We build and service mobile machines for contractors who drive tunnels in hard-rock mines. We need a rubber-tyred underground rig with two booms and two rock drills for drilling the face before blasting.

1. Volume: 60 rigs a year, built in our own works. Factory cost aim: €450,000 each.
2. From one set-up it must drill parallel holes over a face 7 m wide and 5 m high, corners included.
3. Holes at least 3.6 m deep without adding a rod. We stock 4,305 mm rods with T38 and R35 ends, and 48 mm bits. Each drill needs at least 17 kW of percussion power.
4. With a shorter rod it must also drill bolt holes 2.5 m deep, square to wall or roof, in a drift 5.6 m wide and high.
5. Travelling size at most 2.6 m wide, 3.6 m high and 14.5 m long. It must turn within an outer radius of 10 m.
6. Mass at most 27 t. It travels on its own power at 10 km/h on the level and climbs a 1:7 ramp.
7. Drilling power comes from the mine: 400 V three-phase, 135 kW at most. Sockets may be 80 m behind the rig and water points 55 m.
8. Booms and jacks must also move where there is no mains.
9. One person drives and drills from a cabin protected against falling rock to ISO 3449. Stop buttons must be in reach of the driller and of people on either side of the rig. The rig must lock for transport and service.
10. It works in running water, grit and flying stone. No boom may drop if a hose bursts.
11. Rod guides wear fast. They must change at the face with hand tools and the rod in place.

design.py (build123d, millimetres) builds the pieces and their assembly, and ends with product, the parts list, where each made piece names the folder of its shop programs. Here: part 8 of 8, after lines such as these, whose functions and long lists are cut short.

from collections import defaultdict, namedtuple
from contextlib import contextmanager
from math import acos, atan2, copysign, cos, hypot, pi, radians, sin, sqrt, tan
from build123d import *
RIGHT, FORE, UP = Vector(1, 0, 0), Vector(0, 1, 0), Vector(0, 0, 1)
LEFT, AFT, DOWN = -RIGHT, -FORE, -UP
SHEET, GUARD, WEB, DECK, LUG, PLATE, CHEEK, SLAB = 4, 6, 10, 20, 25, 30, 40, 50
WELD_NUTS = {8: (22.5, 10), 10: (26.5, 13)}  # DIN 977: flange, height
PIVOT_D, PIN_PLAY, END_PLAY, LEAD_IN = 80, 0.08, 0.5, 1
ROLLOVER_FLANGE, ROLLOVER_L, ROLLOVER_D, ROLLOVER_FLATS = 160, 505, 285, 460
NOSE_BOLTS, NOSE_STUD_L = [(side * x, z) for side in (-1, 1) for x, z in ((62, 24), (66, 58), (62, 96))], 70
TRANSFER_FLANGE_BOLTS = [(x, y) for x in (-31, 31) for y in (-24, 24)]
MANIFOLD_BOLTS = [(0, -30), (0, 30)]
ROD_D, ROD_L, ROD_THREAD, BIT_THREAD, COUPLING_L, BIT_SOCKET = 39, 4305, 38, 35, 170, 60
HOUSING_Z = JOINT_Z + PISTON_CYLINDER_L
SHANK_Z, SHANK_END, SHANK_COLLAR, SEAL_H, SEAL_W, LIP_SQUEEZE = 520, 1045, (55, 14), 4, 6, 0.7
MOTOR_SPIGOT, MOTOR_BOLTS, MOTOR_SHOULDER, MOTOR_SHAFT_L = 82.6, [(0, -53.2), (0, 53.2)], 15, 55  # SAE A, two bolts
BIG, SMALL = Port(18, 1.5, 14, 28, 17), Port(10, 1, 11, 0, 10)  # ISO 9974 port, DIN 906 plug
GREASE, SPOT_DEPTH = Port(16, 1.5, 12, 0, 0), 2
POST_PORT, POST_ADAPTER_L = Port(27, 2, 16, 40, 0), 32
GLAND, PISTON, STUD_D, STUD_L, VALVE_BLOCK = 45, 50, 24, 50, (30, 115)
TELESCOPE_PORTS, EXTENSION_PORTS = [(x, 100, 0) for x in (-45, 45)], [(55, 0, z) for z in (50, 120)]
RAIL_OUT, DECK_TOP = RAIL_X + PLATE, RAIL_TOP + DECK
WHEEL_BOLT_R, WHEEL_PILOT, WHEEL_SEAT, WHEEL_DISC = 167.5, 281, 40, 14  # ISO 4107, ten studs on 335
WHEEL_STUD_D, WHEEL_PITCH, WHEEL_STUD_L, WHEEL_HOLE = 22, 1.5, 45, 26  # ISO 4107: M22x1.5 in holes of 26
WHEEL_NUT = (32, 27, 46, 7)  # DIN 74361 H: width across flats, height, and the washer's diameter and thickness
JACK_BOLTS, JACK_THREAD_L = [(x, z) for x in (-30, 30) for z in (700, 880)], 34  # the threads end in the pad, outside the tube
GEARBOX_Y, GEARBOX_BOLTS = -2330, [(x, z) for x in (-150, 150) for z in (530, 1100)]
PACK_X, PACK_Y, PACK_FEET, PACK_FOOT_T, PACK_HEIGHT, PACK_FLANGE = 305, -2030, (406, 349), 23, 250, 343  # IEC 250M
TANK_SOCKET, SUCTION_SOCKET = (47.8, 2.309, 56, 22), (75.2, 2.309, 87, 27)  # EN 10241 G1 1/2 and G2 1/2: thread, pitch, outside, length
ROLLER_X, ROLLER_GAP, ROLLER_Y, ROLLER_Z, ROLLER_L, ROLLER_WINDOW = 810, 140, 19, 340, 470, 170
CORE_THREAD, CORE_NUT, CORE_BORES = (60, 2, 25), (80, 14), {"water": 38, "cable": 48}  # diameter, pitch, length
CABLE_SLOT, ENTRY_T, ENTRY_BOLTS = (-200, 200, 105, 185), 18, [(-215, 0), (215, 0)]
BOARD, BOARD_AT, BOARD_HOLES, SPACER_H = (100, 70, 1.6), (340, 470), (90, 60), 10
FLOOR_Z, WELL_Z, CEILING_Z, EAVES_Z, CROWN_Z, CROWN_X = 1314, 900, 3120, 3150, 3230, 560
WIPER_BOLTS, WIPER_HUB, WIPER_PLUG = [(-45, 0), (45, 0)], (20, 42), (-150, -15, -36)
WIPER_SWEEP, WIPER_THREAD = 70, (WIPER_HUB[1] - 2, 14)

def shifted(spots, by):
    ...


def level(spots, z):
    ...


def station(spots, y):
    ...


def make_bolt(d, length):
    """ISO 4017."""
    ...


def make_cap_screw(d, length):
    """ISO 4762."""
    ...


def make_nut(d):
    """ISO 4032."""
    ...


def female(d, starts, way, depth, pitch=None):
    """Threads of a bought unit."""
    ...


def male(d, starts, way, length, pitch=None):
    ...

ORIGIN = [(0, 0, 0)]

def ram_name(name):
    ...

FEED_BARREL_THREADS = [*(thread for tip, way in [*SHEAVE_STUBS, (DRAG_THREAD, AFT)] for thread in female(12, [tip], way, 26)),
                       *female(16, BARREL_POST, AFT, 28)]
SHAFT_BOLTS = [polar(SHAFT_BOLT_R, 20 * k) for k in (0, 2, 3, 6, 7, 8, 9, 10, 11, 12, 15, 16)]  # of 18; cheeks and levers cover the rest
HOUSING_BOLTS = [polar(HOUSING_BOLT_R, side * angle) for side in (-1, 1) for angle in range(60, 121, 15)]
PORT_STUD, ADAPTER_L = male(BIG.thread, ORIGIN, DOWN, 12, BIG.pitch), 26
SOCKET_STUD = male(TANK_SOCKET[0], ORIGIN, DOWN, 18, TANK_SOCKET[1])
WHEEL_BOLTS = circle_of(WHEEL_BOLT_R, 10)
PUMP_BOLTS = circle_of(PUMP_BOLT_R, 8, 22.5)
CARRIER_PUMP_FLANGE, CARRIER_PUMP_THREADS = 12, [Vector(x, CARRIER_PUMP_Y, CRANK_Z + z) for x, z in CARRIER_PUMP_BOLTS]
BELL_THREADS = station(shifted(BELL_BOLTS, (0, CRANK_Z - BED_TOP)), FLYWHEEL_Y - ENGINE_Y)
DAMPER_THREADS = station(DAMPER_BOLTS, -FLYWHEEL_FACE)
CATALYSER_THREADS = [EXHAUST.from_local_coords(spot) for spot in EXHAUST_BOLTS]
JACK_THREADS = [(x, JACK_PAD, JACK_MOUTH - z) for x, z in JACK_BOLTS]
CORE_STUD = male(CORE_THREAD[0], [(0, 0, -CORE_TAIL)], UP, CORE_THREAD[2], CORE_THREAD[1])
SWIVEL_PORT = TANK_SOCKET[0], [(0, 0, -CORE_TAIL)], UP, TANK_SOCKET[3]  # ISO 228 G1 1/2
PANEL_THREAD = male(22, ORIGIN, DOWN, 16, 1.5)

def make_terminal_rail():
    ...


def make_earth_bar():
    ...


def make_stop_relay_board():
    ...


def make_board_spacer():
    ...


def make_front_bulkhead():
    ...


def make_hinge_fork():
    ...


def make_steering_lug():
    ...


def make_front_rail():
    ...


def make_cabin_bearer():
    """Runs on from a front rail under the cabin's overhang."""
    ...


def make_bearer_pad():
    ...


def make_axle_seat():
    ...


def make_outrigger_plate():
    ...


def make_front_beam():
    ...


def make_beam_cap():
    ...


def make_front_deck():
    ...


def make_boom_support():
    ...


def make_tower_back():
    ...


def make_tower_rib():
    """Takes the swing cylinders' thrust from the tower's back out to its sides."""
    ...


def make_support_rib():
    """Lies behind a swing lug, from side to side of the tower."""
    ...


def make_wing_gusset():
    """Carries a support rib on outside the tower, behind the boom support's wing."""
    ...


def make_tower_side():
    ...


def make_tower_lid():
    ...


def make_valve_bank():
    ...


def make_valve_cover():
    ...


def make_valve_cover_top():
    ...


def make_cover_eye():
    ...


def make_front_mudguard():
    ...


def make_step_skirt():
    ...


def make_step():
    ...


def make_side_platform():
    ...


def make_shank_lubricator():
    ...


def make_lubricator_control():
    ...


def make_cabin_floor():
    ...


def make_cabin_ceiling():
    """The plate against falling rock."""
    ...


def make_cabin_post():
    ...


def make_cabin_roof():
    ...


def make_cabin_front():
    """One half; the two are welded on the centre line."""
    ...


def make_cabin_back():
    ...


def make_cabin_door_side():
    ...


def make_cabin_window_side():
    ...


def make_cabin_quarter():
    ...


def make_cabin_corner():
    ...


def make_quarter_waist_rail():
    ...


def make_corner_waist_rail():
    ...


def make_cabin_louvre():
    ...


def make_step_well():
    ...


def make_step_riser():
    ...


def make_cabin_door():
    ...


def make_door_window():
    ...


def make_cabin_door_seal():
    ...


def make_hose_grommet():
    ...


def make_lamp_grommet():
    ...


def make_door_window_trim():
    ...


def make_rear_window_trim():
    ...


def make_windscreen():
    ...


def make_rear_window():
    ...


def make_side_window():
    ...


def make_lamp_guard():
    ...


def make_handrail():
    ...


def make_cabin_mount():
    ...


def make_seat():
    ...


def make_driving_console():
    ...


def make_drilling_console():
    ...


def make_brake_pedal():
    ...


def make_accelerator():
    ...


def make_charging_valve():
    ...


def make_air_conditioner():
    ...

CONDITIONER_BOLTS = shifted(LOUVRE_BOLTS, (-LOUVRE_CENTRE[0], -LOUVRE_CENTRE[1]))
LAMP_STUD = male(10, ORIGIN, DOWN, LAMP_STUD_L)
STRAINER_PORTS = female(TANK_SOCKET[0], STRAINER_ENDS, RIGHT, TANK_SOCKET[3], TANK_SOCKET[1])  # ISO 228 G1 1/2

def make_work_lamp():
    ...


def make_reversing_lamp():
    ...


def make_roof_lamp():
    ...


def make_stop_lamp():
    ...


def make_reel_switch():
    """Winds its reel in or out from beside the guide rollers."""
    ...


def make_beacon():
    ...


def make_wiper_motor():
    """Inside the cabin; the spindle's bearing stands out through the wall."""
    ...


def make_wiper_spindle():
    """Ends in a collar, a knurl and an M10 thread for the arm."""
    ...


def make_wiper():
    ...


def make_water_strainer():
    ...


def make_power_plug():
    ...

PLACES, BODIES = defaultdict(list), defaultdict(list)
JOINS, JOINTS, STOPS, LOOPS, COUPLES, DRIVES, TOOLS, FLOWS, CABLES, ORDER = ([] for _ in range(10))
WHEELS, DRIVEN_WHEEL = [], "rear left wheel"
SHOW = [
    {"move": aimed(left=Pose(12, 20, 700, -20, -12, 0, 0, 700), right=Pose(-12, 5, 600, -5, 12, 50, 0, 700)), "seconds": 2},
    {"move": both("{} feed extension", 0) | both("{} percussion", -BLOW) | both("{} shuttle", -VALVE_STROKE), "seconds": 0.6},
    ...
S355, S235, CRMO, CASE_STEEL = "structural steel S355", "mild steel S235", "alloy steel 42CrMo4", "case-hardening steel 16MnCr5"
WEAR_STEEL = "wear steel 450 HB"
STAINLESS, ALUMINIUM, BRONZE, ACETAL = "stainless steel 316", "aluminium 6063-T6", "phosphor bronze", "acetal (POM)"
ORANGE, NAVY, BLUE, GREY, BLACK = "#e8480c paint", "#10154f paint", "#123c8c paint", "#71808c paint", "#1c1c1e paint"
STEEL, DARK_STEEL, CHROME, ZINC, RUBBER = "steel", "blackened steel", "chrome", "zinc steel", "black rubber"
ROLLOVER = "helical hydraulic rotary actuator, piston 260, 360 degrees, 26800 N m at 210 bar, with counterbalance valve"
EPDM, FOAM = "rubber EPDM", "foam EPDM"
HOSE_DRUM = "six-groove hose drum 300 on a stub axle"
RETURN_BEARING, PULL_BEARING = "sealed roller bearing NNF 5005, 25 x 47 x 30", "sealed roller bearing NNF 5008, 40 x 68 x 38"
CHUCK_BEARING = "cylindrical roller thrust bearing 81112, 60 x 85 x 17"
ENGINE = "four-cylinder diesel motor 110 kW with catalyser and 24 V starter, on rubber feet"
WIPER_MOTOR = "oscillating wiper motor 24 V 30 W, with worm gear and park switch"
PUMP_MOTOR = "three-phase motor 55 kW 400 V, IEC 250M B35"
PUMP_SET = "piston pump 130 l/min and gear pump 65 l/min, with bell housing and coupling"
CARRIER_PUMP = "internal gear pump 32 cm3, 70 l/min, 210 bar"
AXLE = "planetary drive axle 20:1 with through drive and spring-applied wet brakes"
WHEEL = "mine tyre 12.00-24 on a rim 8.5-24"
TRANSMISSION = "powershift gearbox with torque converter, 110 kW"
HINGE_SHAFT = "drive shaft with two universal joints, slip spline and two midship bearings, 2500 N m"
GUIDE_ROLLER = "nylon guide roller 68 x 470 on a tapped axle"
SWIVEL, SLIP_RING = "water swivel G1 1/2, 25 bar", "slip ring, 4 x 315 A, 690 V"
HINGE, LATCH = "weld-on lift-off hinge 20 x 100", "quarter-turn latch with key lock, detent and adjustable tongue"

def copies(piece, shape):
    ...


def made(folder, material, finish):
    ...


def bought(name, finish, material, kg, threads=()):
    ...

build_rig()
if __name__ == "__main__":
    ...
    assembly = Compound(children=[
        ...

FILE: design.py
        *copies("Terminal rail", make_terminal_rail()),  # Terminal rail
        *copies("Earth bar", make_earth_bar()),  # Earth bar
        *copies("Stop relay board", make_stop_relay_board()),  # Stop relay board
        *copies("Board spacer", make_board_spacer()),  # Board spacer
        *copies("Front bulkhead", make_front_bulkhead()),  # Front bulkhead
        *copies("Hinge fork", make_hinge_fork()),  # Hinge fork
        *copies("Steering lug", make_steering_lug()),  # Steering lug
        *copies("Front rail", make_front_rail()),  # Front rail
        *copies("Cabin bearer", make_cabin_bearer()),  # Cabin bearer
        *copies("Bearer pad", make_bearer_pad()),  # Bearer pad
        *copies("Axle seat", make_axle_seat()),  # Axle seat
        *copies("Outrigger plate", make_outrigger_plate()),  # Outrigger plate
        *copies("Front beam", make_front_beam()),  # Front beam
        *copies("Beam cap", make_beam_cap()),  # Beam cap
        *copies("Front deck", make_front_deck()),  # Front deck
        *copies("Boom support", make_boom_support()),  # Boom support
        *copies("Tower back", make_tower_back()),  # Tower back
        *copies("Tower rib", make_tower_rib()),  # Tower rib
        *copies("Support rib", make_support_rib()),  # Support rib
        *copies("Wing gusset", make_wing_gusset()),  # Wing gusset
        *copies("Tower side", make_tower_side()),  # Tower side
        *copies("Tower lid", make_tower_lid()),  # Tower lid
        *copies("Valve bank", make_valve_bank()),  # Valve bank
        *copies("Valve cover", make_valve_cover()),  # Valve cover
        *copies("Valve cover top", make_valve_cover_top()),  # Valve cover top
        *copies("Cover eye", make_cover_eye()),  # Cover eye
        *copies("Front mudguard", make_front_mudguard()),  # Front mudguard
        *copies("Step skirt", make_step_skirt()),  # Step skirt
        *copies("Step", make_step()),  # Step
        *copies("Side platform", make_side_platform()),  # Side platform
        *copies("Shank lubricator", make_shank_lubricator()),  # Shank lubricator
        *copies("Lubricator control", make_lubricator_control()),  # Lubricator control
        *copies("Cabin floor", make_cabin_floor()),  # Cabin floor
        *copies("Cabin ceiling", make_cabin_ceiling()),  # Cabin ceiling
        *copies("Cabin post", make_cabin_post()),  # Cabin post
        *copies("Cabin roof", make_cabin_roof()),  # Cabin roof
        *copies("Cabin front", make_cabin_front()),  # Cabin front
        *copies("Cabin back", make_cabin_back()),  # Cabin back
        *copies("Cabin door side", make_cabin_door_side()),  # Cabin door side
        *copies("Cabin window side", make_cabin_window_side()),  # Cabin window side
        *copies("Cabin quarter", make_cabin_quarter()),  # Cabin quarter
        *copies("Cabin corner", make_cabin_corner()),  # Cabin corner
        *copies("Quarter waist rail", make_quarter_waist_rail()),  # Quarter waist rail
        *copies("Corner waist rail", make_corner_waist_rail()),  # Corner waist rail
        *copies("Cabin louvre", make_cabin_louvre()),  # Cabin louvre
        *copies("Step well", make_step_well()),  # Step well
        *copies("Step riser", make_step_riser()),  # Step riser
        *copies("Cabin door", make_cabin_door()),  # Cabin door
        *copies("Door window", make_door_window()),  # Door window
        *copies("Cabin door seal", make_cabin_door_seal()),  # Cabin door seal
        *copies("Hose grommet", make_hose_grommet()),  # Hose grommet
        *copies("Lamp grommet", make_lamp_grommet()),  # Lamp grommet
        *copies("Door window trim", make_door_window_trim()),  # Door window trim
        *copies("Rear window trim", make_rear_window_trim()),  # Rear window trim
        *copies("Windscreen", make_windscreen()),  # Windscreen
        *copies("Rear window", make_rear_window()),  # Rear window
        *copies("Side window", make_side_window()),  # Side window
        *copies("Lamp guard", make_lamp_guard()),  # Lamp guard
        *copies("Handrail", make_handrail()),  # Handrail
        *copies("Cabin mount", make_cabin_mount()),  # Cabin mount
        *copies("Seat", make_seat()),  # Seat
        *copies("Driving console", make_driving_console()),  # Driving console
        *copies("Drilling console", make_drilling_console()),  # Drilling console
        *copies("Brake pedal", make_brake_pedal()),  # Brake pedal
        *copies("Accelerator", make_accelerator()),  # Accelerator
        *copies("Charging valve", make_charging_valve()),  # Charging valve
        *copies("Air conditioner", make_air_conditioner()),  # Air conditioner
        *copies("Work lamp", make_work_lamp()),  # Work lamp
        *copies("Reversing lamp", make_reversing_lamp()),  # Reversing lamp
        *copies("Roof lamp", make_roof_lamp()),  # Roof lamp
        *copies("Stop lamp", make_stop_lamp()),  # Stop lamp
        *copies("Reel switch", make_reel_switch()),  # Reel switch
        *copies("Beacon", make_beacon()),  # Beacon
        *copies("Wiper", make_wiper()),  # Wiper
        *copies("Wiper motor", make_wiper_motor()),  # Wiper motor
        *copies("Wiper spindle", make_wiper_spindle()),  # Wiper spindle
        *copies("Water strainer", make_water_strainer()),  # Water strainer
        *copies("Power plug", make_power_plug()),  # Power plug
        *copies("Bolt M8x20", make_bolt(8, 20)),  # Bolt M8x20
        *copies("Bolt M10x20", make_bolt(10, 20)),  # Bolt M10x20
        *copies("Bolt M10x30", make_bolt(10, 30)),  # Bolt M10x30
        *copies("Bolt M10x100", make_bolt(10, 100)),  # Bolt M10x100
        *copies("Bolt M12x30", make_bolt(12, 30)),  # Bolt M12x30
        *copies("Bolt M12x40", make_bolt(12, 40)),  # Bolt M12x40
        *copies("Bolt M12x70", make_bolt(12, 70)),  # Bolt M12x70
        *copies("Bolt M12x100", make_bolt(12, 100)),  # Bolt M12x100
        *copies("Bolt M16x40", make_bolt(16, 40)),  # Bolt M16x40
        *copies("Bolt M16x50", make_bolt(16, 50)),  # Bolt M16x50
        *copies("Bolt M16x90", make_bolt(16, 90)),  # Bolt M16x90
        *copies("Bolt M20x40", make_bolt(20, 40)),  # Bolt M20x40
        *copies("Bolt M20x60", make_bolt(20, 60)),  # Bolt M20x60
        *copies("Bolt M20x70", make_bolt(20, 70)),  # Bolt M20x70
        *copies("Cap screw M3x6", make_cap_screw(3, 6)),  # Cap screw M3x6
        *copies("Cap screw M12x35", make_cap_screw(12, 35)),  # Cap screw M12x35
        *copies("Cap screw M12x60", make_cap_screw(12, 60)),  # Cap screw M12x60
        *copies("Nut M10", make_nut(10)),  # Nut M10
        *copies("Nut M24", make_nut(24)),  # Nut M24
    ])

    product = {
        "name": "Two-boom underground mining drill rig",
        "yearly": 60,
        "pieces": {
            "Weld nut M8": bought("flanged weld nut DIN 977 M8", STEEL, S235, 0.005, female(8, ORIGIN, UP, WELD_NUTS[8][1])),
            "Weld nut M10": bought("flanged weld nut DIN 977 M10", ORANGE, S235, 0.01, female(10, ORIGIN, UP, WELD_NUTS[10][1])),
            "Pad screw": {"bought": "ISO10642 M10x20"},
            "Long pin": made("long_pin", CRMO, STEEL),
            "Short pin": made("short_pin", CRMO, STEEL),
            "Heavy pin": made("heavy_pin", CRMO, STEEL),
            "Cylinder pin": made("cylinder_pin", CRMO, STEEL),
            "Telescope pin": made("telescope_pin", CRMO, STEEL),
            "Large pin cap": made("large_pin_cap", S355, ORANGE),
            "Small pin cap": made("small_pin_cap", S355, ORANGE),
            "Long boss": made("long_boss", S355, ORANGE),
            "Grease nipple": bought("button head grease nipple DIN 3404, M16x1.5", ZINC, STEEL, 0.04,
                                    male(GREASE.thread, ORIGIN, DOWN, 8, GREASE.pitch)),
            "Short boss": made("short_boss", S355, ORANGE),
            "Pivot bush": made("pivot_bush", BRONZE, "bronze"),
            "Cylinder lug": made("cylinder_lug", S355, ORANGE),
            "Heavy lug": made("heavy_lug", S355, ORANGE),
            "Anchor lug": made("anchor_lug", S355, ORANGE),
            "Anchor saddle": made("anchor_saddle", S355, ORANGE),
            "Steering barrel": bought(ram_name("Steering"), ORANGE, STEEL, 24),
            "Steering rod": bought(ram_name("Steering"), CHROME, STEEL, 15),
            "Swing barrel": bought(ram_name("Swing"), ORANGE, STEEL, 52),
            "Swing rod": bought(ram_name("Swing"), CHROME, STEEL, 32),
            "Lift barrel": bought(ram_name("Lift"), ORANGE, STEEL, 81),
            "Lift rod": bought(ram_name("Lift"), CHROME, STEEL, 41),
            "Tilt barrel": bought(ram_name("Tilt"), ORANGE, STEEL, 24),
            "Tilt rod": bought(ram_name("Tilt"), CHROME, STEEL, 17),
            "Feed swing barrel": bought(ram_name("Feed swing"), ORANGE, STEEL, 21),
            "Feed swing rod": bought(ram_name("Feed swing"), CHROME, STEEL, 12),
            "Telescope barrel": bought(ram_name("Telescope"), BLACK, STEEL, 58, female(BIG.thread, TELESCOPE_PORTS, AFT, BIG.depth, BIG.pitch)),
            "Telescope rod": bought(ram_name("Telescope"), CHROME, STEEL, 34),
            "Extension barrel": bought(ram_name("Extension"), BLACK, STEEL, 23,
                                       male(STUD_D, ORIGIN, DOWN, STUD_L) + female(BIG.thread, EXTENSION_PORTS, LEFT, BIG.depth, BIG.pitch)),
            "Extension rod": bought(ram_name("Extension"), CHROME, STEEL, 15, male(STUD_D, ORIGIN, UP, NOSE_STUD_L)),
            "Transfer rod": bought(ram_name("Transfer"), CHROME, STEEL, 10, male(STUD_D, ORIGIN, UP, STUD_L)),
            "Feed rod": bought(ram_name("Feed"), CHROME, STEEL, 22, male(STUD_D, ORIGIN, UP, STUD_L)),
            "Transfer barrel": bought(ram_name("Transfer"), BLACK, STEEL, 15, female(12, level(TRANSFER_FLANGE_BOLTS, 0), DOWN, 26)),
            "Feed barrel": bought(ram_name("Feed"), BLACK, STEEL, 42, FEED_BARREL_THREADS),
            "Orbital motor": bought("hydraulic orbital motor 125 cm3, 350 N m at 175 bar", BLACK, "cast iron", 7),
            "Orbital motor shaft": bought("hydraulic orbital motor 125 cm3, 350 N m at 175 bar", STEEL, STEEL, 1.2,
                                          female(8, [(0, 0, MOTOR_SHAFT_L - END_PLAY)], DOWN, 20)),
            "Shaft washer": bought("shaft end washer 8.4 x 35 x 3", ZINC, STEEL, 0.02),
            "Support lug": made("support_lug", S355, ORANGE),
            "Swing web": made("swing_web", S355, ORANGE),
            "Swing ear": made("swing_ear", S355, ORANGE),
            "Swing lever": made("swing_lever", S355, ORANGE),
            "Lift cheek": made("lift_cheek", S355, ORANGE),
            "Outer tube": made("outer_tube", S355, ORANGE),
            "Root plate": made("root_plate", S355, ORANGE),
            "Lift lug": made("lift_lug", S355, ORANGE),
            "Lift saddle": made("lift_saddle", S355, ORANGE),
            "Boom doubler": made("boom_doubler", S355, ORANGE),
            "Top doubler": made("top_doubler", S355, ORANGE),
            "Mouth collar": made("mouth_collar", S355, ORANGE),
            "Boom valve guard": made("boom_valve_guard", S235, ORANGE),
            "Hose eye": made("hose_eye", S355, ORANGE),
            "Inner tube": made("inner_tube", S355, "bright steel"),
            "Wear pad": made("wear_pad", ACETAL, "white plastic"),
            "Pad frame": made("pad_frame", S355, ORANGE),
            "Head side": made("head_side", S355, ORANGE),
            "Head strap": made("head_strap", S355, ORANGE),
            "Tilt saddle": made("tilt_saddle", S355, ORANGE),
            "Wrist web": made("wrist_web", S355, ORANGE),
            "Wrist cheek": made("wrist_cheek", S355, ORANGE),
            "Wrist arm": made("wrist_arm", S355, ORANGE),
            "Wrist rib": made("wrist_rib", S355, ORANGE),
            "Tilt lever": made("tilt_lever", S355, ORANGE),
            "Wrist ear": made("wrist_ear", S355, ORANGE),
            "Fork cheek": made("fork_cheek", S355, ORANGE),
            "Fork flange": made("fork_flange", S355, ORANGE),
            "Fork lever": made("fork_lever", S355, ORANGE),
            "Rollover shaft": bought(ROLLOVER, ORANGE, STEEL, 85, female(20, level(SHAFT_BOLTS, 0), UP, 38)),
            "Rollover housing": bought(ROLLOVER, ORANGE, STEEL, 139, female(20, level(HOUSING_BOLTS, ROLLOVER_FLANGE), DOWN, 38)),
            "Bracket ring": made("bracket_ring", S355, ORANGE),
            "Bracket cheek": made("bracket_cheek", S355, ORANGE),
            "Bracket front": made("bracket_front", S355, ORANGE),
            "Bracket lug": made("bracket_lug", S355, ORANGE),
            "Cradle box": made("cradle_box", S355, ORANGE),
            "Cradle cheek": made("cradle_cheek", S355, ORANGE),
            "Cradle deck": made("cradle_deck", S355, ORANGE),
            "Deck shoulder": made("deck_shoulder", S355, ORANGE),
            "Cradle end": made("cradle_end", S355, ORANGE),
            "Pad holder": made("pad_holder", ALUMINIUM, ORANGE),
            "Slide pad": made("slide_pad", ACETAL, "black plastic"),
            "Lower beam": made("lower_beam", ALUMINIUM, "#3a3d42 paint"),
            "Upper beam": made("upper_beam", ALUMINIUM, ORANGE),
            "Lower wear strip": made("lower_wear_strip", STAINLESS, "stainless steel"),
            "Upper wear strip": made("upper_wear_strip", STAINLESS, "stainless steel"),
            "Lower end plate": made("lower_end_plate", S355, ORANGE),
            "Transfer lug": made("transfer_lug", S355, ORANGE),
            "Transfer foot": made("transfer_foot", S355, ORANGE),
            "Transfer gusset": made("transfer_gusset", S355, ORANGE),
            "Nose plate": made("nose_plate", S355, ORANGE),
            "Nose skid": made("nose_skid", S355, ORANGE),
            "Nose bumper": bought("hollow rubber buffer 150 x 110, bonded to a steel base with two holes", RUBBER, "rubber NR", 3.4),
            "Centraliser half": made("centraliser_half", WEAR_STEEL, DARK_STEEL),
            "Guide bush": made("guide_bush", BRONZE, "bronze"),
            "Front rod guide": made("front_rod_guide", S355, ORANGE),
            "Middle rod guide": made("middle_rod_guide", S355, ORANGE),
            "Feed end plate": made("feed_end_plate", S355, ORANGE),
            "Drum slide": made("drum_slide", S355, ORANGE),
            "Hose guard": made("hose_guard", S235, ORANGE),
            "Drag bar": made("drag_bar", S355, ORANGE),
            "Hose post": made("hose_post", S355, ORANGE),
            "Hose post foot": made("hose_post_foot", S355, ORANGE),
            "Carriage plate": made("carriage_plate", S355, ORANGE),
            "Carriage rope anchor": made("carriage_rope_anchor", S355, ORANGE),
            "Pull rope anchor": made("pull_rope_anchor", S355, ORANGE),
            "Beam rope anchor": made("beam_rope_anchor", S355, ORANGE),
            "Return rope socket": bought("swage socket M12 for compacted wire rope 8, 62 kN", ZINC, STEEL, 0.11, female(12, ORIGIN, UP, 34)),
            "Pull rope socket": bought("swage socket M12 for compacted wire rope 10, 98 kN", ZINC, STEEL, 0.14, female(12, ORIGIN, UP, 34)),
            "Rope shims": bought("stack of ten shim rings 13 x 19", STEEL, STEEL, 0.012),
            "Return sheave": made("return_sheave", CRMO, DARK_STEEL),
            "Pull sheave": made("pull_sheave", CRMO, DARK_STEEL),
            "Return inner ring": bought(RETURN_BEARING, STEEL, STEEL, 0.12),
            "Return outer ring": bought(RETURN_BEARING, STEEL, STEEL, 0.11),
            "Pull inner ring": bought(PULL_BEARING, STEEL, STEEL, 0.28),
            "Pull outer ring": bought(PULL_BEARING, STEEL, STEEL, 0.25),
            "Trolley plate": made("trolley_plate", S355, ORANGE),
            "Hose drum axle": bought(HOSE_DRUM, STEEL, STEEL, 3.6, male(20, ORIGIN, DOWN, DECK)),
            "Hose drum": bought(HOSE_DRUM, "black plastic", "PA6", 14),
            "Hose manifold": bought("hose manifold, 6 ways", "aluminium", "aluminium", 8, female(12, level(MANIFOLD_BOLTS, 0), UP, 26)),
            "Hose junction": bought("weld-on hose junction block, 8 ways", ORANGE, S235, 4.5),
            "Drill rear cover": made("drill_rear_cover", S355, GREY),
            "Valve cylinder": made("valve_cylinder", CRMO, GREY),
            "Piston cylinder": made("piston_cylinder", CRMO, GREY),
            "Sleeve valve": made("sleeve_valve", CASE_STEEL, STEEL),
            "Drill piston": made("drill_piston", CASE_STEEL, STEEL),
            "Stabiliser": made("stabiliser", CASE_STEEL, STEEL),
            "Thrust washer": bought(CHUCK_BEARING, STEEL, STEEL, 0.1),
            "Thrust rollers": bought(CHUCK_BEARING, STEEL, STEEL, 0.18),
            "Chuck bush": made("chuck_bush", BRONZE, "bronze"),
            "Dowel": bought("dowel pin ISO 8734 10 m6 x 40", STEEL, STEEL, 0.025),
            "Lip seal 38": bought("lip seal 38 x 46 x 6", RUBBER, "rubber NBR", 0.006),
            "Lip seal 45": bought("lip seal 45 x 53 x 6", RUBBER, "rubber NBR", 0.007),
            "Lip seal 63": bought("lip seal 63 x 71 x 6", RUBBER, "rubber NBR", 0.009),
            "Lip seal 80": bought("lip seal 80 x 88 x 6", RUBBER, "rubber NBR", 0.011),
            "Gallery ring": bought("O-ring 18 x 2.5, 90 Shore", RUBBER, "rubber NBR", 0.001),
            "Joint ring": bought("O-ring 90 x 5, 90 Shore", RUBBER, "rubber NBR", 0.007),
            "Gallery plug": bought("taper screw plug DIN 906 M10x1, with sealant", ZINC, STEEL, 0.004,
                                   male(SMALL.thread, ORIGIN, DOWN, 8, SMALL.pitch)),
            "Hose adapter": bought("stud adapter ISO 9974-2 M18x1.5, with its face seal", ZINC, STEEL, 0.07, PORT_STUD),
            "Long adapter": bought("long stud adapter ISO 9974-2 M18x1.5, with its face seal", ZINC, STEEL, 0.15, PORT_STUD),
            "Post adapter": bought("stud adapter ISO 9974-2 M27x2, with its face seal", ZINC, STEEL, 0.16,
                                   male(POST_PORT.thread, ORIGIN, DOWN, POST_PORT.depth, POST_PORT.pitch)),
            "Core plug": bought("cup plug DIN 443, 60", ZINC, STEEL, 0.06),
            "Gear housing": made("gear_housing", CRMO, GREY),
            "Gear cover": made("gear_cover", S355, GREY),
            "Chuck gear": made("chuck_gear", CASE_STEEL, STEEL),
            "Drill pinion": made("drill_pinion", CASE_STEEL, STEEL),
            "Flushing head": made("flushing_head", STAINLESS, "stainless steel"),
            "Accumulator": bought("diaphragm accumulator 0.16 l, 250 bar", GREY, STEEL, 3, PORT_STUD),
            "Tie bolt": bought("hexagon tie bolt M16 x 515, 12.9", DARK_STEEL, STEEL, 0.85, male(16, [(0, 0, -HOUSING_Z - 25)], UP, 60)),
            "Shank adapter": bought("shank adapter T38 x 525", DARK_STEEL, STEEL, 4.6,
                                    male(ROD_THREAD, [(0, 0, SHANK_END)], DOWN, COUPLING_L / 2 + 10, 15.6)),
            "Rod coupling": bought("coupling sleeve T38", DARK_STEEL, STEEL, 1.7,
                                   female(ROD_THREAD, [(0, 0, -COUPLING_L / 2)], UP, COUPLING_L, 15.6)),
            "Drill rod": bought("drifter rod T38 - round 39 - R35 x 4305", DARK_STEEL, STEEL, 35,
                                male(ROD_THREAD, ORIGIN, UP, COUPLING_L / 2 + 10, 15.6) + male(BIT_THREAD, [(0, 0, ROD_L)], DOWN, BIT_SOCKET + 10,
                                       12.7)),
            "Button bit": bought("button bit 48 R35", "brass", STEEL, 0.8, female(BIT_THREAD, ORIGIN, DOWN, BIT_SOCKET, 12.7)),
            "Rear rail": made("rear_rail", S355, ORANGE),
            "Left tail rail": made("left_tail_rail", S355, ORANGE),
            "Right tail rail": made("right_tail_rail", S355, ORANGE),
            "Rear bulkhead": made("rear_bulkhead", S355, ORANGE),
            "Hinge tongue": made("hinge_tongue", S355, ORANGE),
            "Lock lug": made("lock_lug", S355, ORANGE),
            "Lock bar": made("lock_bar", S355, "red paint"),
            "Lock pin": made("lock_pin", CRMO, STEEL),
            "Bearing stand": made("bearing_stand", S355, ORANGE),
            "Frame rib": made("frame_rib", S355, ORANGE),
            "Axle cross plate": made("axle_cross_plate", S355, ORANGE),
            "Axle hanger": made("axle_hanger", S355, ORANGE),
            "Axle bush": made("axle_bush", BRONZE, "bronze"),
            "Transmission plate": made("transmission_plate", S355, ORANGE),
            "Rear deck": made("rear_deck", S355, ORANGE),
            "Engine bed": made("engine_bed", S355, ORANGE),
            "Jack wall": made("jack_wall", S355, ORANGE),
            "Lifting eye": made("lifting_eye", S355, ORANGE),
            "Bay side": made("bay_side", S355, ORANGE),
            "Rear mudguard": made("rear_mudguard", S235, ORANGE),
            "Wheel arch": made("wheel_arch", S235, ORANGE),
            "Cabinet shelf": made("cabinet_shelf", S235, ORANGE),
            "Tank shelf": made("tank_shelf", S235, ORANGE),
            "Battery floor": made("battery_floor", S235, ORANGE),
            "Fuel tank floor": made("fuel_tank_floor", S235, ORANGE),
            "Left reel guard": made("left_reel_guard", S235, ORANGE),
            "Right reel guard": made("right_reel_guard", S235, ORANGE),
            "Button niche": made("button_niche", S235, ORANGE),
            "Guard rib": made("guard_rib", S235, ORANGE),
            "Left bumper": made("left_bumper", S235, ORANGE),
            "Right bumper": made("right_bumper", S235, ORANGE),
            "Bumper top": made("bumper_top", S235, ORANGE),
            "Tow lug": made("tow_lug", S355, ORANGE),
            "Tail panel": made("tail_panel", S235, ORANGE),
            "Tail ledge": made("tail_ledge", S235, ORANGE),
            "Roller shelf": made("roller_shelf", S235, ORANGE),
            "Tail grille": made("tail_grille", S235, ORANGE),
            "Roller axle": bought(GUIDE_ROLLER, STEEL, STEEL, 1.1, female(10, ORIGIN, UP, 20) + female(10, [(0, 0, ROLLER_L)], DOWN, 20)),
            "Guide roller": bought(GUIDE_ROLLER, "#f2eedc plastic", "PA6", 1.6),
            "Engine hood top": made("engine_hood_top", S235, ORANGE),
            "Engine hood side": made("engine_hood_side", S235, ORANGE),
            "Pump hood top": made("pump_hood_top", S235, ORANGE),
            "Pump hood bar": made("pump_hood_bar", S235, ORANGE),
            "Pump hood side": made("pump_hood_side", S235, ORANGE),
            "Oil tank outer wall": made("oil_tank_outer_wall", S235, ORANGE),
            "Oil tank inner wall": made("oil_tank_inner_wall", S235, ORANGE),
            "Oil tank base": made("oil_tank_base", S235, ORANGE),
            "Oil tank lid": made("oil_tank_lid", S235, ORANGE),
            "Fuel tank wall": made("fuel_tank_wall", S235, ORANGE),
            "Fuel tank base": made("fuel_tank_base", S235, ORANGE),
            "Fuel tank lid": made("fuel_tank_lid", S235, ORANGE),
            "Tank socket": bought("weld-on half socket G1 1/2", ORANGE, S235, 0.12,
                                  female(TANK_SOCKET[0], ORIGIN, UP, TANK_SOCKET[3], TANK_SOCKET[1])),
            "Suction socket": bought("weld-on half socket G2 1/2", ORANGE, S235, 0.32,
                                     female(SUCTION_SOCKET[0], ORIGIN, UP, SUCTION_SOCKET[3], SUCTION_SOCKET[1])),

            "Filler breather": bought("filler cap G1 1/2 with breather", BLACK, STEEL, 0.4, SOCKET_STUD),
            "Drain plug": bought("screw plug DIN 910 G1 1/2 with its sealing ring", ZINC, STEEL, 0.4, SOCKET_STUD),
            "Fuel dip pipe": bought("fuel pick-up pipe 8 x 580 in an M10 gland", "brass", "brass", 0.15, male(10, ORIGIN, DOWN, WEB)),
            "Return filter": bought("tank-top return filter 10 um, 400 l/min, with its gasket", BLACK, "aluminium", 5),
            "Oil switch": bought("oil level and temperature switch G1 1/2 x 400, opens at low level and at 70 C, 24 V 1 A",
                                 "brass", "brass", 0.8, SOCKET_STUD),
            "Front axle": bought(AXLE, BLACK, "ductile iron", 480),
            "Rear axle": bought(AXLE, BLACK, "ductile iron", 480),
            "Wheel hub": bought(AXLE, ORANGE, STEEL, 85, male(WHEEL_STUD_D, level(WHEEL_BOLTS, WHEEL_SEAT), UP, WHEEL_STUD_L, WHEEL_PITCH)),
            "Axle pinion": bought(AXLE, STEEL, STEEL, 12),
            "Tyre": bought(WHEEL, RUBBER, "rubber NR", 105),
            "Rim": bought(WHEEL, ORANGE, STEEL, 62),
            "Wheel nut": bought("wheel nut DIN 74361 H M22x1.5, class 10", ZINC, STEEL, 0.15, female(WHEEL_STUD_D, ORIGIN, UP, WHEEL_NUT[1], WHEEL_PITCH)),
            "Rear drive shaft": bought("cardan shaft 350 with slip spline, 2500 N m", BLACK, STEEL, 12),
            "Centre drive shaft": bought(HINGE_SHAFT, BLACK, STEEL, 19),
            "Front drive shaft": bought(HINGE_SHAFT, BLACK, STEEL, 21),
            "Midship bearing": bought(HINGE_SHAFT, BLACK, "cast iron", 4),
            "Slip sleeve": bought(HINGE_SHAFT, BLACK, STEEL, 6),
            "Slip shaft": bought(HINGE_SHAFT, STEEL, STEEL, 4),
            "Drive shaft cross": bought(HINGE_SHAFT, STEEL, STEEL, 0.8),
            "Transmission": bought(TRANSMISSION, GREY, "cast iron", 260,
                                   female(20, station(GEARBOX_BOLTS, GEARBOX_Y), AFT, 38) + female(12, CARRIER_PUMP_THREADS, AFT, 24)),
            "Transmission output": bought(TRANSMISSION, STEEL, STEEL, 22),
            "Transmission idler": bought(TRANSMISSION, STEEL, STEEL, 36),
            "Transmission input": bought(TRANSMISSION, STEEL, STEEL, 10),
            "Carrier pump": bought(CARRIER_PUMP, BLACK, "cast iron", 11),
            "Carrier pump rotor": bought(CARRIER_PUMP, STEEL, STEEL, 3),
            "Engine flywheel": bought(ENGINE, STEEL, STEEL, 30, female(10, DAMPER_THREADS, AFT, 25)),
            "Flexible coupling": bought("torsionally flexible flywheel coupling SAE 11 1/2 with splined hub, 800 N m", BLACK, STEEL, 11),
            "Diesel engine": bought(ENGINE, GREY, "cast iron", 400, female(10, CATALYSER_THREADS, FORE, 25) + female(10, BELL_THREADS, AFT, 22)),
            "Exhaust pipe": made("exhaust_pipe", STAINLESS, "stainless steel"),
            "Exhaust flange": made("exhaust_flange", STAINLESS, "stainless steel"),
            "Radiator": bought("engine and converter radiator, 110 kW", BLACK, "aluminium", 55),
            "Pump motor": bought(PUMP_MOTOR, BLUE, "cast iron", 290, female(16, station(shifted(PUMP_BOLTS, (0, PACK_HEIGHT)), PACK_FLANGE), AFT,
                    28)),
            "Pump motor rotor": bought(PUMP_MOTOR, STEEL, STEEL, 110),
            "Pump rotor": bought(PUMP_SET, STEEL, STEEL, 20),
            "Pump set": bought(PUMP_SET, BLACK, "cast iron", 75),
            "Water booster": bought("vertical multistage water pump 185 l/min, 4 kW 400 V", BLUE, "cast iron", 70),
            "Oil cooler": bought("water-cooled plate oil cooler, 2 x 30 kW", BLACK, STEEL, 38),
            "Compressor": bought("screw compressor 1 m3/min 7 bar, 7.5 kW 400 V", BLUE, STEEL, 120),
            "Starter battery": bought("lead-acid starter battery 12 V 180 Ah", "black plastic", "PP", 45),
            "Battery isolator": bought("battery isolator switch 24 V with fuses, 500 A starter and 125 A services", "black plastic", "PA6", 1.5),
            "Jack barrel": bought(ram_name("Jack"), ORANGE, STEEL, 52, female(20, JACK_THREADS, AFT, JACK_THREAD_L)),
            "Jack rod": bought(ram_name("Jack"), CHROME, STEEL, 17),
            "Jack foot": made("jack_foot", S355, ORANGE),
            "Foot keeper": made("foot_keeper", S355, ORANGE),
            "Reel spindle": made("reel_spindle", S355, STEEL),
            "Reel hub": made("reel_hub", S355, ORANGE),
            "Reel disc": made("reel_disc", S235, ORANGE),
            "Reel drum": made("reel_drum", S235, ORANGE),
            "Drum lip": made("drum_lip", S235, ORANGE),
            "Reel spoke": made("reel_spoke", S235, ORANGE),
            "Reel ring": made("reel_ring", S235, ORANGE),
            "Reel sprocket": made("reel_sprocket", S355, ORANGE),
            "Motor sprocket": bought("sprocket 12B, 15 teeth, bore 25 with keyway", STEEL, STEEL, 0.9),
            "Reel chain": bought("roller chain 12B-1, 19.05 mm pitch", DARK_STEEL, STEEL, 2),
            "Bearing inner ring": bought("ball bearing 6016-2RS", STEEL, STEEL, 0.4),
            "Bearing outer ring": bought("ball bearing 6016-2RS", STEEL, STEEL, 0.48),
            "Water hose": bought("water hose 38 x 65 m", "#2a3034 rubber", "rubber EPDM", 95),
            "Trailing cable": bought("trailing cable 3 x 120 + 3 x 25 mm2, 90 m", "#e06a1c rubber", "rubber CR", 450),
            "Swivel core": bought(SWIVEL, "stainless steel", "stainless steel", 10, CORE_STUD + female(*SWIVEL_PORT, TANK_SOCKET[1])),
            "Water swivel": bought(SWIVEL, "stainless steel", "stainless steel", 7),
            "Slip ring core": bought(SLIP_RING, STEEL, STEEL, 8, CORE_STUD),
            "Slip ring housing": bought(SLIP_RING, ORANGE, STEEL, 14),
            "Core nut": bought("self-locking shaft nut M60 x 2", ZINC, STEEL, 0.22, female(CORE_THREAD[0], ORIGIN, UP, CORE_NUT[1], CORE_THREAD[1])),
            "Cabinet shell": made("cabinet_shell", S235, NAVY),
            "Cable entry": bought("cable entry frame with split grommets and cord grips, IP65", "black plastic", "PA6", 0.8,
                                  female(8, level(ENTRY_BOLTS, 0), UP, ENTRY_T)),
            "Cabinet floor": made("cabinet_floor", S235, NAVY),
            "Cabinet top": made("cabinet_top", S235, NAVY),
            "Cabinet front": made("cabinet_front", S235, NAVY),
            "Cabinet door seal": bought("self-adhesive foam seal 12 x 4.5 x 3000", RUBBER, FOAM, 0.03),
            "Earth stud": bought("weld-on earth stud M8 with its nut", STEEL, S235, 0.02),
            "Cabinet back plate": made("cabinet_back_plate", S235, NAVY),
            "Cabinet front door": made("cabinet_front_door", S235, NAVY),
            "Cabinet rear door": made("cabinet_rear_door", S235, NAVY),
            "Cabinet canopy": made("cabinet_canopy", S235, ORANGE),
            "Canopy rib": made("canopy_rib", S235, ORANGE),
            "Canopy skirt": made("canopy_skirt", S235, ORANGE),
            "Hinge pin half": bought(HINGE, STEEL, "mild steel S235", 0.2),
            "Hinge socket half": bought(HINGE, STEEL, "mild steel S235", 0.15),
            "Latch housing": bought(LATCH, CHROME, "zinc", 0.05, male(22, ORIGIN, DOWN, 11, 1.5)),
            "Latch handle": bought(LATCH, CHROME, "zinc", 0.4),
            "Latch knob": bought(LATCH, CHROME, "zinc", 0.12),
            "Latch tongue": bought(LATCH, ZINC, STEEL, 0.03),
            "Latch lever": bought(LATCH, CHROME, "zinc", 0.3),
            "Ring nut": bought("ring nut M22 x 1.5", ZINC, STEEL, 0.01, female(22, ORIGIN, UP, 5, 1.5)),
            "Cabinet vent": bought("louvred filter vent 250 x 120", "#c9ced2 plastic", "ABS", 0.3),
            "Meter panel": bought("volt, ampere and hour meter panel, 24 V 3 W", "white plastic", "ABS", 0.6),
            "Hour meter": bought("round hour meter 80, 24 V 1 W", "white plastic", "ABS", 0.15, PANEL_THREAD),
            "Push button": bought("push button 22 mm, 24 V", "grey plastic", "PA6", 0.05, PANEL_THREAD),
            "Pilot lamp": bought("pilot lamp 22 mm, 24 V 1 W", "white plastic", "PC", 0.04, PANEL_THREAD),
            "Door switch": bought("door safety switch with plunger, 22 mm, 24 V 3 A", "grey plastic", "PA6", 0.06, PANEL_THREAD),
            "Door switch plate": made("door_switch_plate", S235, NAVY),
            "Stop button": bought("emergency stop button 22 mm, latching, 24 V", "red plastic", "PA6", 0.08, PANEL_THREAD),
            "Main switch": bought("padlockable rotary control switch 22 mm, 24 V 10 A", "#c9ced2 plastic", "PA6", 0.15, PANEL_THREAD),
            "Main breaker": bought("circuit breaker 690 V 400 A, set to 250 A, with undervoltage release, earth fault and phase order relay",
                                   "grey plastic", "PA6", 9),
            "Feeder fuses": bought("fused busbar block 690 V 400 A, three-pole ways of 125, 125, 32 and 10 A", "grey plastic", "PA6", 5),
            "Motor starter": bought("star-delta starter 55 kW 400 V with overload relay, 24 V coils", "grey plastic", "PA6", 11),
            "Control transformer": bought("transformer 400 V to 230 V, 3 kVA", GREY, STEEL, 32),
            "Battery charger": bought("battery charger 230 V to 24 V 100 A", "aluminium", "aluminium", 7),
            "Terminal rail": bought("terminal rail with fuses and small starters", "grey plastic", "PA6", 3),
            "Earth bar": bought("earth bar with eight terminals", "brass", "brass", 0.8),
            "Stop relay board": made("stop_relay_board", "FR4", "green"),
            "Board spacer": bought("hexagon spacer M3 x 10, male and female", "brass", "brass", 0.002,
                                   male(3, ORIGIN, DOWN, 5) + female(3, [(0, 0, SPACER_H)], DOWN, 7)),
            "Front bulkhead": made("front_bulkhead", S355, ORANGE),
            "Hinge fork": made("hinge_fork", S355, ORANGE),
            "Steering lug": made("steering_lug", S355, ORANGE),
            "Front rail": made("front_rail", S355, ORANGE),
            "Cabin bearer": made("cabin_bearer", S355, ORANGE),
            "Bearer pad": made("bearer_pad", S355, ORANGE),
            "Axle seat": made("axle_seat", S355, ORANGE),
            "Outrigger plate": made("outrigger_plate", S355, ORANGE),
            "Front beam": made("front_beam", S355, ORANGE),
            "Beam cap": made("beam_cap", S355, ORANGE),
            "Front deck": made("front_deck", S355, ORANGE),
            "Boom support": made("boom_support", S355, ORANGE),
            "Tower back": made("tower_back", S355, ORANGE),
            "Tower rib": made("tower_rib", S355, ORANGE),
            "Support rib": made("support_rib", S355, ORANGE),
            "Wing gusset": made("wing_gusset", S355, ORANGE),
            "Tower side": made("tower_side", S355, ORANGE),
            "Tower lid": made("tower_lid", S235, ORANGE),
            "Valve bank": bought("hydraulic valve bank, 12 sections, 24 V pilots, with 20 um pressure filter", BLACK, "cast iron", 70),
            "Valve cover": made("valve_cover", S235, ORANGE),
            "Valve cover top": made("valve_cover_top", S235, ORANGE),
            "Cover eye": made("cover_eye", S235, ORANGE),
            "Front mudguard": made("front_mudguard", S235, ORANGE),
            "Step skirt": made("step_skirt", S235, ORANGE),
            "Step": made("step", S235, "#b4bcc4 paint"),
            "Side platform": made("side_platform", S235, ORANGE),
            "Shank lubricator": bought("oil mist shank lubricator, 12 l", ORANGE, STEEL, 22, female(8, [(-125, 0, 290)], RIGHT, 16)),
            "Lubricator control": bought("lubricator pressure switch box, 24 V", "#c9ced2 plastic", "PC", 0.8, male(8, ORIGIN, DOWN, 12)),
            "Cabin floor": made("cabin_floor", S235, ORANGE),
            "Cabin ceiling": made("cabin_ceiling", S355, ORANGE),
            "Cabin post": made("cabin_post", S355, ORANGE),
            "Cabin roof": made("cabin_roof", S235, ORANGE),
            "Cabin front": made("cabin_front", S235, ORANGE),
            "Cabin back": made("cabin_back", S235, ORANGE),
            "Cabin door side": made("cabin_door_side", S235, ORANGE),
            "Cabin window side": made("cabin_window_side", S235, ORANGE),
            "Cabin quarter": made("cabin_quarter", S235, ORANGE),
            "Cabin corner": made("cabin_corner", S235, ORANGE),
            "Quarter waist rail": made("quarter_waist_rail", S235, ORANGE),
            "Corner waist rail": made("corner_waist_rail", S235, ORANGE),
            "Cabin louvre": made("cabin_louvre", S235, "#647a92 paint"),
            "Step well": made("step_well", S235, ORANGE),
            "Step riser": made("step_riser", S235, ORANGE),
            "Cabin door": made("cabin_door", S235, ORANGE),
            "Door window": bought("laminated glass pane 555 x 1230 x 6", "clear", "glass", 10),
            "Cabin door seal": bought("self-adhesive foam seal 12 x 4.5 x 5600", RUBBER, FOAM, 0.05),
            "Hose grommet": bought("hose and cable grommet 100 x 10", RUBBER, "rubber NBR", 0.03),
            "Lamp grommet": bought("cable grommet 18 x 4", RUBBER, EPDM, 0.003),
            "Door window trim": made("door_window_trim", EPDM, "#7d8286 rubber"),
            "Rear window trim": made("rear_window_trim", EPDM, "#7d8286 rubber"),
            "Windscreen": bought("laminated glass pane 1760 x 1440 x 6", "clear", "glass", 38),
            "Rear window": bought("laminated glass pane 1120 x 840 x 6", "clear", "glass", 14),
            "Side window": bought("laminated glass pane 600 x 1180 x 6", "clear", "glass", 11),
            "Lamp guard": made("lamp_guard", S235, ORANGE),
            "Handrail": made("handrail", S235, ORANGE),
            "Cabin mount": bought("captive rubber mount 100 x 44, M16 stud and M16 thread", RUBBER, STEEL, 1.1,
                                  male(16, ORIGIN, DOWN, 18) + female(16, [(0, 0, FLOOR_Z - DECK_TOP)], DOWN, 33)),
            "Seat": bought("suspension seat", "black plastic", STEEL, 32),
            "Driving console": bought("driving console with steering wheel, metering unit 1000 cm3, direction and gear lever, "
                                      "parking brake, key and stop button, 24 V", BLACK, STEEL, 38),
            "Drilling console": bought("drilling console with four levers and stop button, 24 V", BLACK, STEEL, 28),
            "Brake pedal": bought("brake treadle with reverse modulating valve for spring-applied brakes", BLACK, STEEL, 5),
            "Accelerator": bought("accelerator treadle with Hall sensor, 24 V", BLACK, STEEL, 1.5),
            "Charging valve": bought("steering priority and charging valve with two 1.4 l brake accumulators and 24 V parking brake valve, 210 bar",
                                     BLACK, "cast iron", 30),
            "Air conditioner": bought("cabin air conditioner 24 V 600 W", BLACK, STEEL, 24, female(8, level(CONDITIONER_BOLTS, 0), UP, 16)),
            "Work lamp": bought("halogen work lamp 24 V 70 W", "#2c3138 plastic", "PA6", 0.9, LAMP_STUD),
            "Reversing lamp": bought("halogen reversing lamp 24 V 70 W", "#d5e2e8 plastic", "PC", 0.9, LAMP_STUD),
            "Roof lamp": bought("round work lamp 24 V 55 W", "#f4f8f8 plastic", "PC", 0.6, LAMP_STUD),
            "Stop lamp": bought("tail and stop lamp 24 V 21 W", "#2a1018 plastic", "PC", 0.5, LAMP_STUD),
            "Reel switch": bought("two-button control station, 24 V, IP65", "#c9ced2 plastic", "PC", 0.4, LAMP_STUD),
            "Beacon": bought("amber flashing beacon 24 V 20 W, with wire guard", "#a8400c plastic", "PC", 1, LAMP_STUD),
            "Wiper": bought("wiper arm 480 with blade", BLACK, STEEL, 0.4),
            "Wiper motor": bought(WIPER_MOTOR, BLACK, STEEL, 1.5, female(8, level(WIPER_BOLTS, -SHEET), DOWN, 20)),
            "Wiper spindle": bought(WIPER_MOTOR, ZINC, STEEL, 0.1, male(10, [(0, 0, WIPER_THREAD[0])], UP, WIPER_THREAD[1])),
            "Water strainer": bought("water strainer G1 1/2 with ball valve, on its holder", ZINC, "brass", 5, LAMP_STUD + STRAINER_PORTS),
            "Power plug": bought("mine cable plug 690 V 250 A, in its holder", "aluminium", "aluminium", 4, LAMP_STUD),
            "Bolt M8x20": {"bought": "ISO4017 M8x20"},
            "Bolt M10x20": {"bought": "ISO4017 M10x20"},
            "Bolt M10x30": {"bought": "ISO4017 M10x30"},
            "Bolt M10x100": {"bought": "ISO4017 M10x100"},
            "Bolt M12x30": {"bought": "ISO4017 M12x30"},
            "Bolt M12x40": {"bought": "ISO4017 M12x40"},
            "Bolt M12x70": {"bought": "ISO4017 M12x70"},
            "Bolt M12x100": {"bought": "ISO4017 M12x100"},
            "Bolt M16x40": {"bought": "ISO4017 M16x40"},
            "Bolt M16x50": {"bought": "ISO4017 M16x50"},
            "Bolt M16x90": {"bought": "ISO4017 M16x90"},
            "Bolt M20x40": {"bought": "ISO4017 M20x40"},
            "Bolt M20x60": {"bought": "ISO4017 M20x60"},
            "Bolt M20x70": {"bought": "ISO4017 M20x70"},
            "Cap screw M3x6": {"bought": "ISO4762 M3x6"},
            "Cap screw M12x35": {"bought": "ISO4762 M12x35"},
            "Cap screw M12x60": {"bought": "ISO4762 M12x60"},
            "Nut M10": {"bought": "ISO4032 M10"},
            "Nut M24": {"bought": "ISO4032 M24"},
        },
        "bodies": dict(BODIES),
        "joins": JOINS,
        "joints": JOINTS,
        "stops": STOPS,
        "loops": LOOPS,
        "couples": COUPLES,
        "drives": DRIVES,
        "tools": TOOLS,
        "tolerances": {"together": [["Gear housing", "Gear cover"]]},  # the dowel holes are reamed through both, with a mandrel in the bush seats
        # Rails: 400 V three-phase, 240 A, in 3 x 120 mm2 all the way from the plug by trailing cable and slip ring to the main breaker;
        #   230 V, 13 A, from the transformer to the charger; 24 V, 85 A in drilling, from the charger and two 12 V batteries in series to the terminal rail.
        # The main switch and both door switches lie in series with the breaker's undervoltage release: an open door trips the breaker.
        #   So do both contacts of the oil switch, 24 V 0.2 A, by 2 x 1 mm2 from the terminal rail: low or hot oil stops the pump motors.
        # The batteries' plus goes first to the isolator and its fuses. Earth: the supply's earth core, the earth bar, each door's stud, each motor's earth core.
        # Copper bars join the breaker to the feeder fuses: 125 A and 4 x 35 mm2 to each starter, 32 A and 4 x 6 mm2 to the terminal rail,
        #   10 A and 1.5 mm2 to the transformer.
        # Pump motors, 2 x 55 kW, 100 A each: a star-delta starter each, 7 x 16 mm2 (58 A a core) through the entry frame in the cabinet's back.
        # Booster, 8 A, and compressor, 15 A: small starters on the terminal rail, 4 x 4 mm2. Diesel's starter: 70 mm2 from the isolator.
        # Valve pilots, 1 A each, and the lubricators' pressure switches: the consoles, by harnesses through the cabin's floor. The carrier's bank has
        #   its harness from the terminal rail, which the driving console (rear jacks) and the tail's switches (reels) reach.
        # Direction and gear lever and accelerator: one harness across the hinge to the gearbox's valves, 1 A each, and on to the diesel's governor.
        # Lamps, beacons and wipers, 3 A each at most, and air conditioners, 25 A each: fuses on the terminal rail, by the harness across the hinge.
        # Stop buttons on both reel guards and all three consoles lie in series on the stop relay board, 2.5 A, whose relays drop
        #   the starters, the diesel's solenoid and the valve that holds the spring brakes off.
        # Oil at 210 bar: each pump set to its boom's valve bank, and on by bundles and twin hoses to every cylinder, actuator, drill and front jack;
        #   the carrier pump to the priority and charging valve, and its surplus to the third bank, for rear jacks and reels, and on by check valves
        #   to both booms' banks, so that booms and front jacks move on the diesel too. All returns go through cooler and filter to the tank.
        # Steering: priority valve, the wheel's metering unit, both cylinders. Brakes: two accumulators, parking brake valve, pedal valve, both axles;
        #   the pedal lets the release pressure off, and the springs brake.
        # Water: reel, swivel, oil cooler, booster, valve banks, flushing heads. Air: compressor, lubricators, drills.
        # Diesel: coolant and converter oil to the radiator and back; exhaust through the catalyser and down under the tail.
        "cables": CABLES,
        "order": ORDER,
        "show": SHOW,
        "rolls": {"along": [0, 1, 0], "wheels": WHEELS, "driven_by": DRIVEN_WHEEL},
        "spec": {"grams": 23_000_000, "volts": 400, "watts": 135_000, "use": "vehicle, wet", "flows": FLOWS},
    }
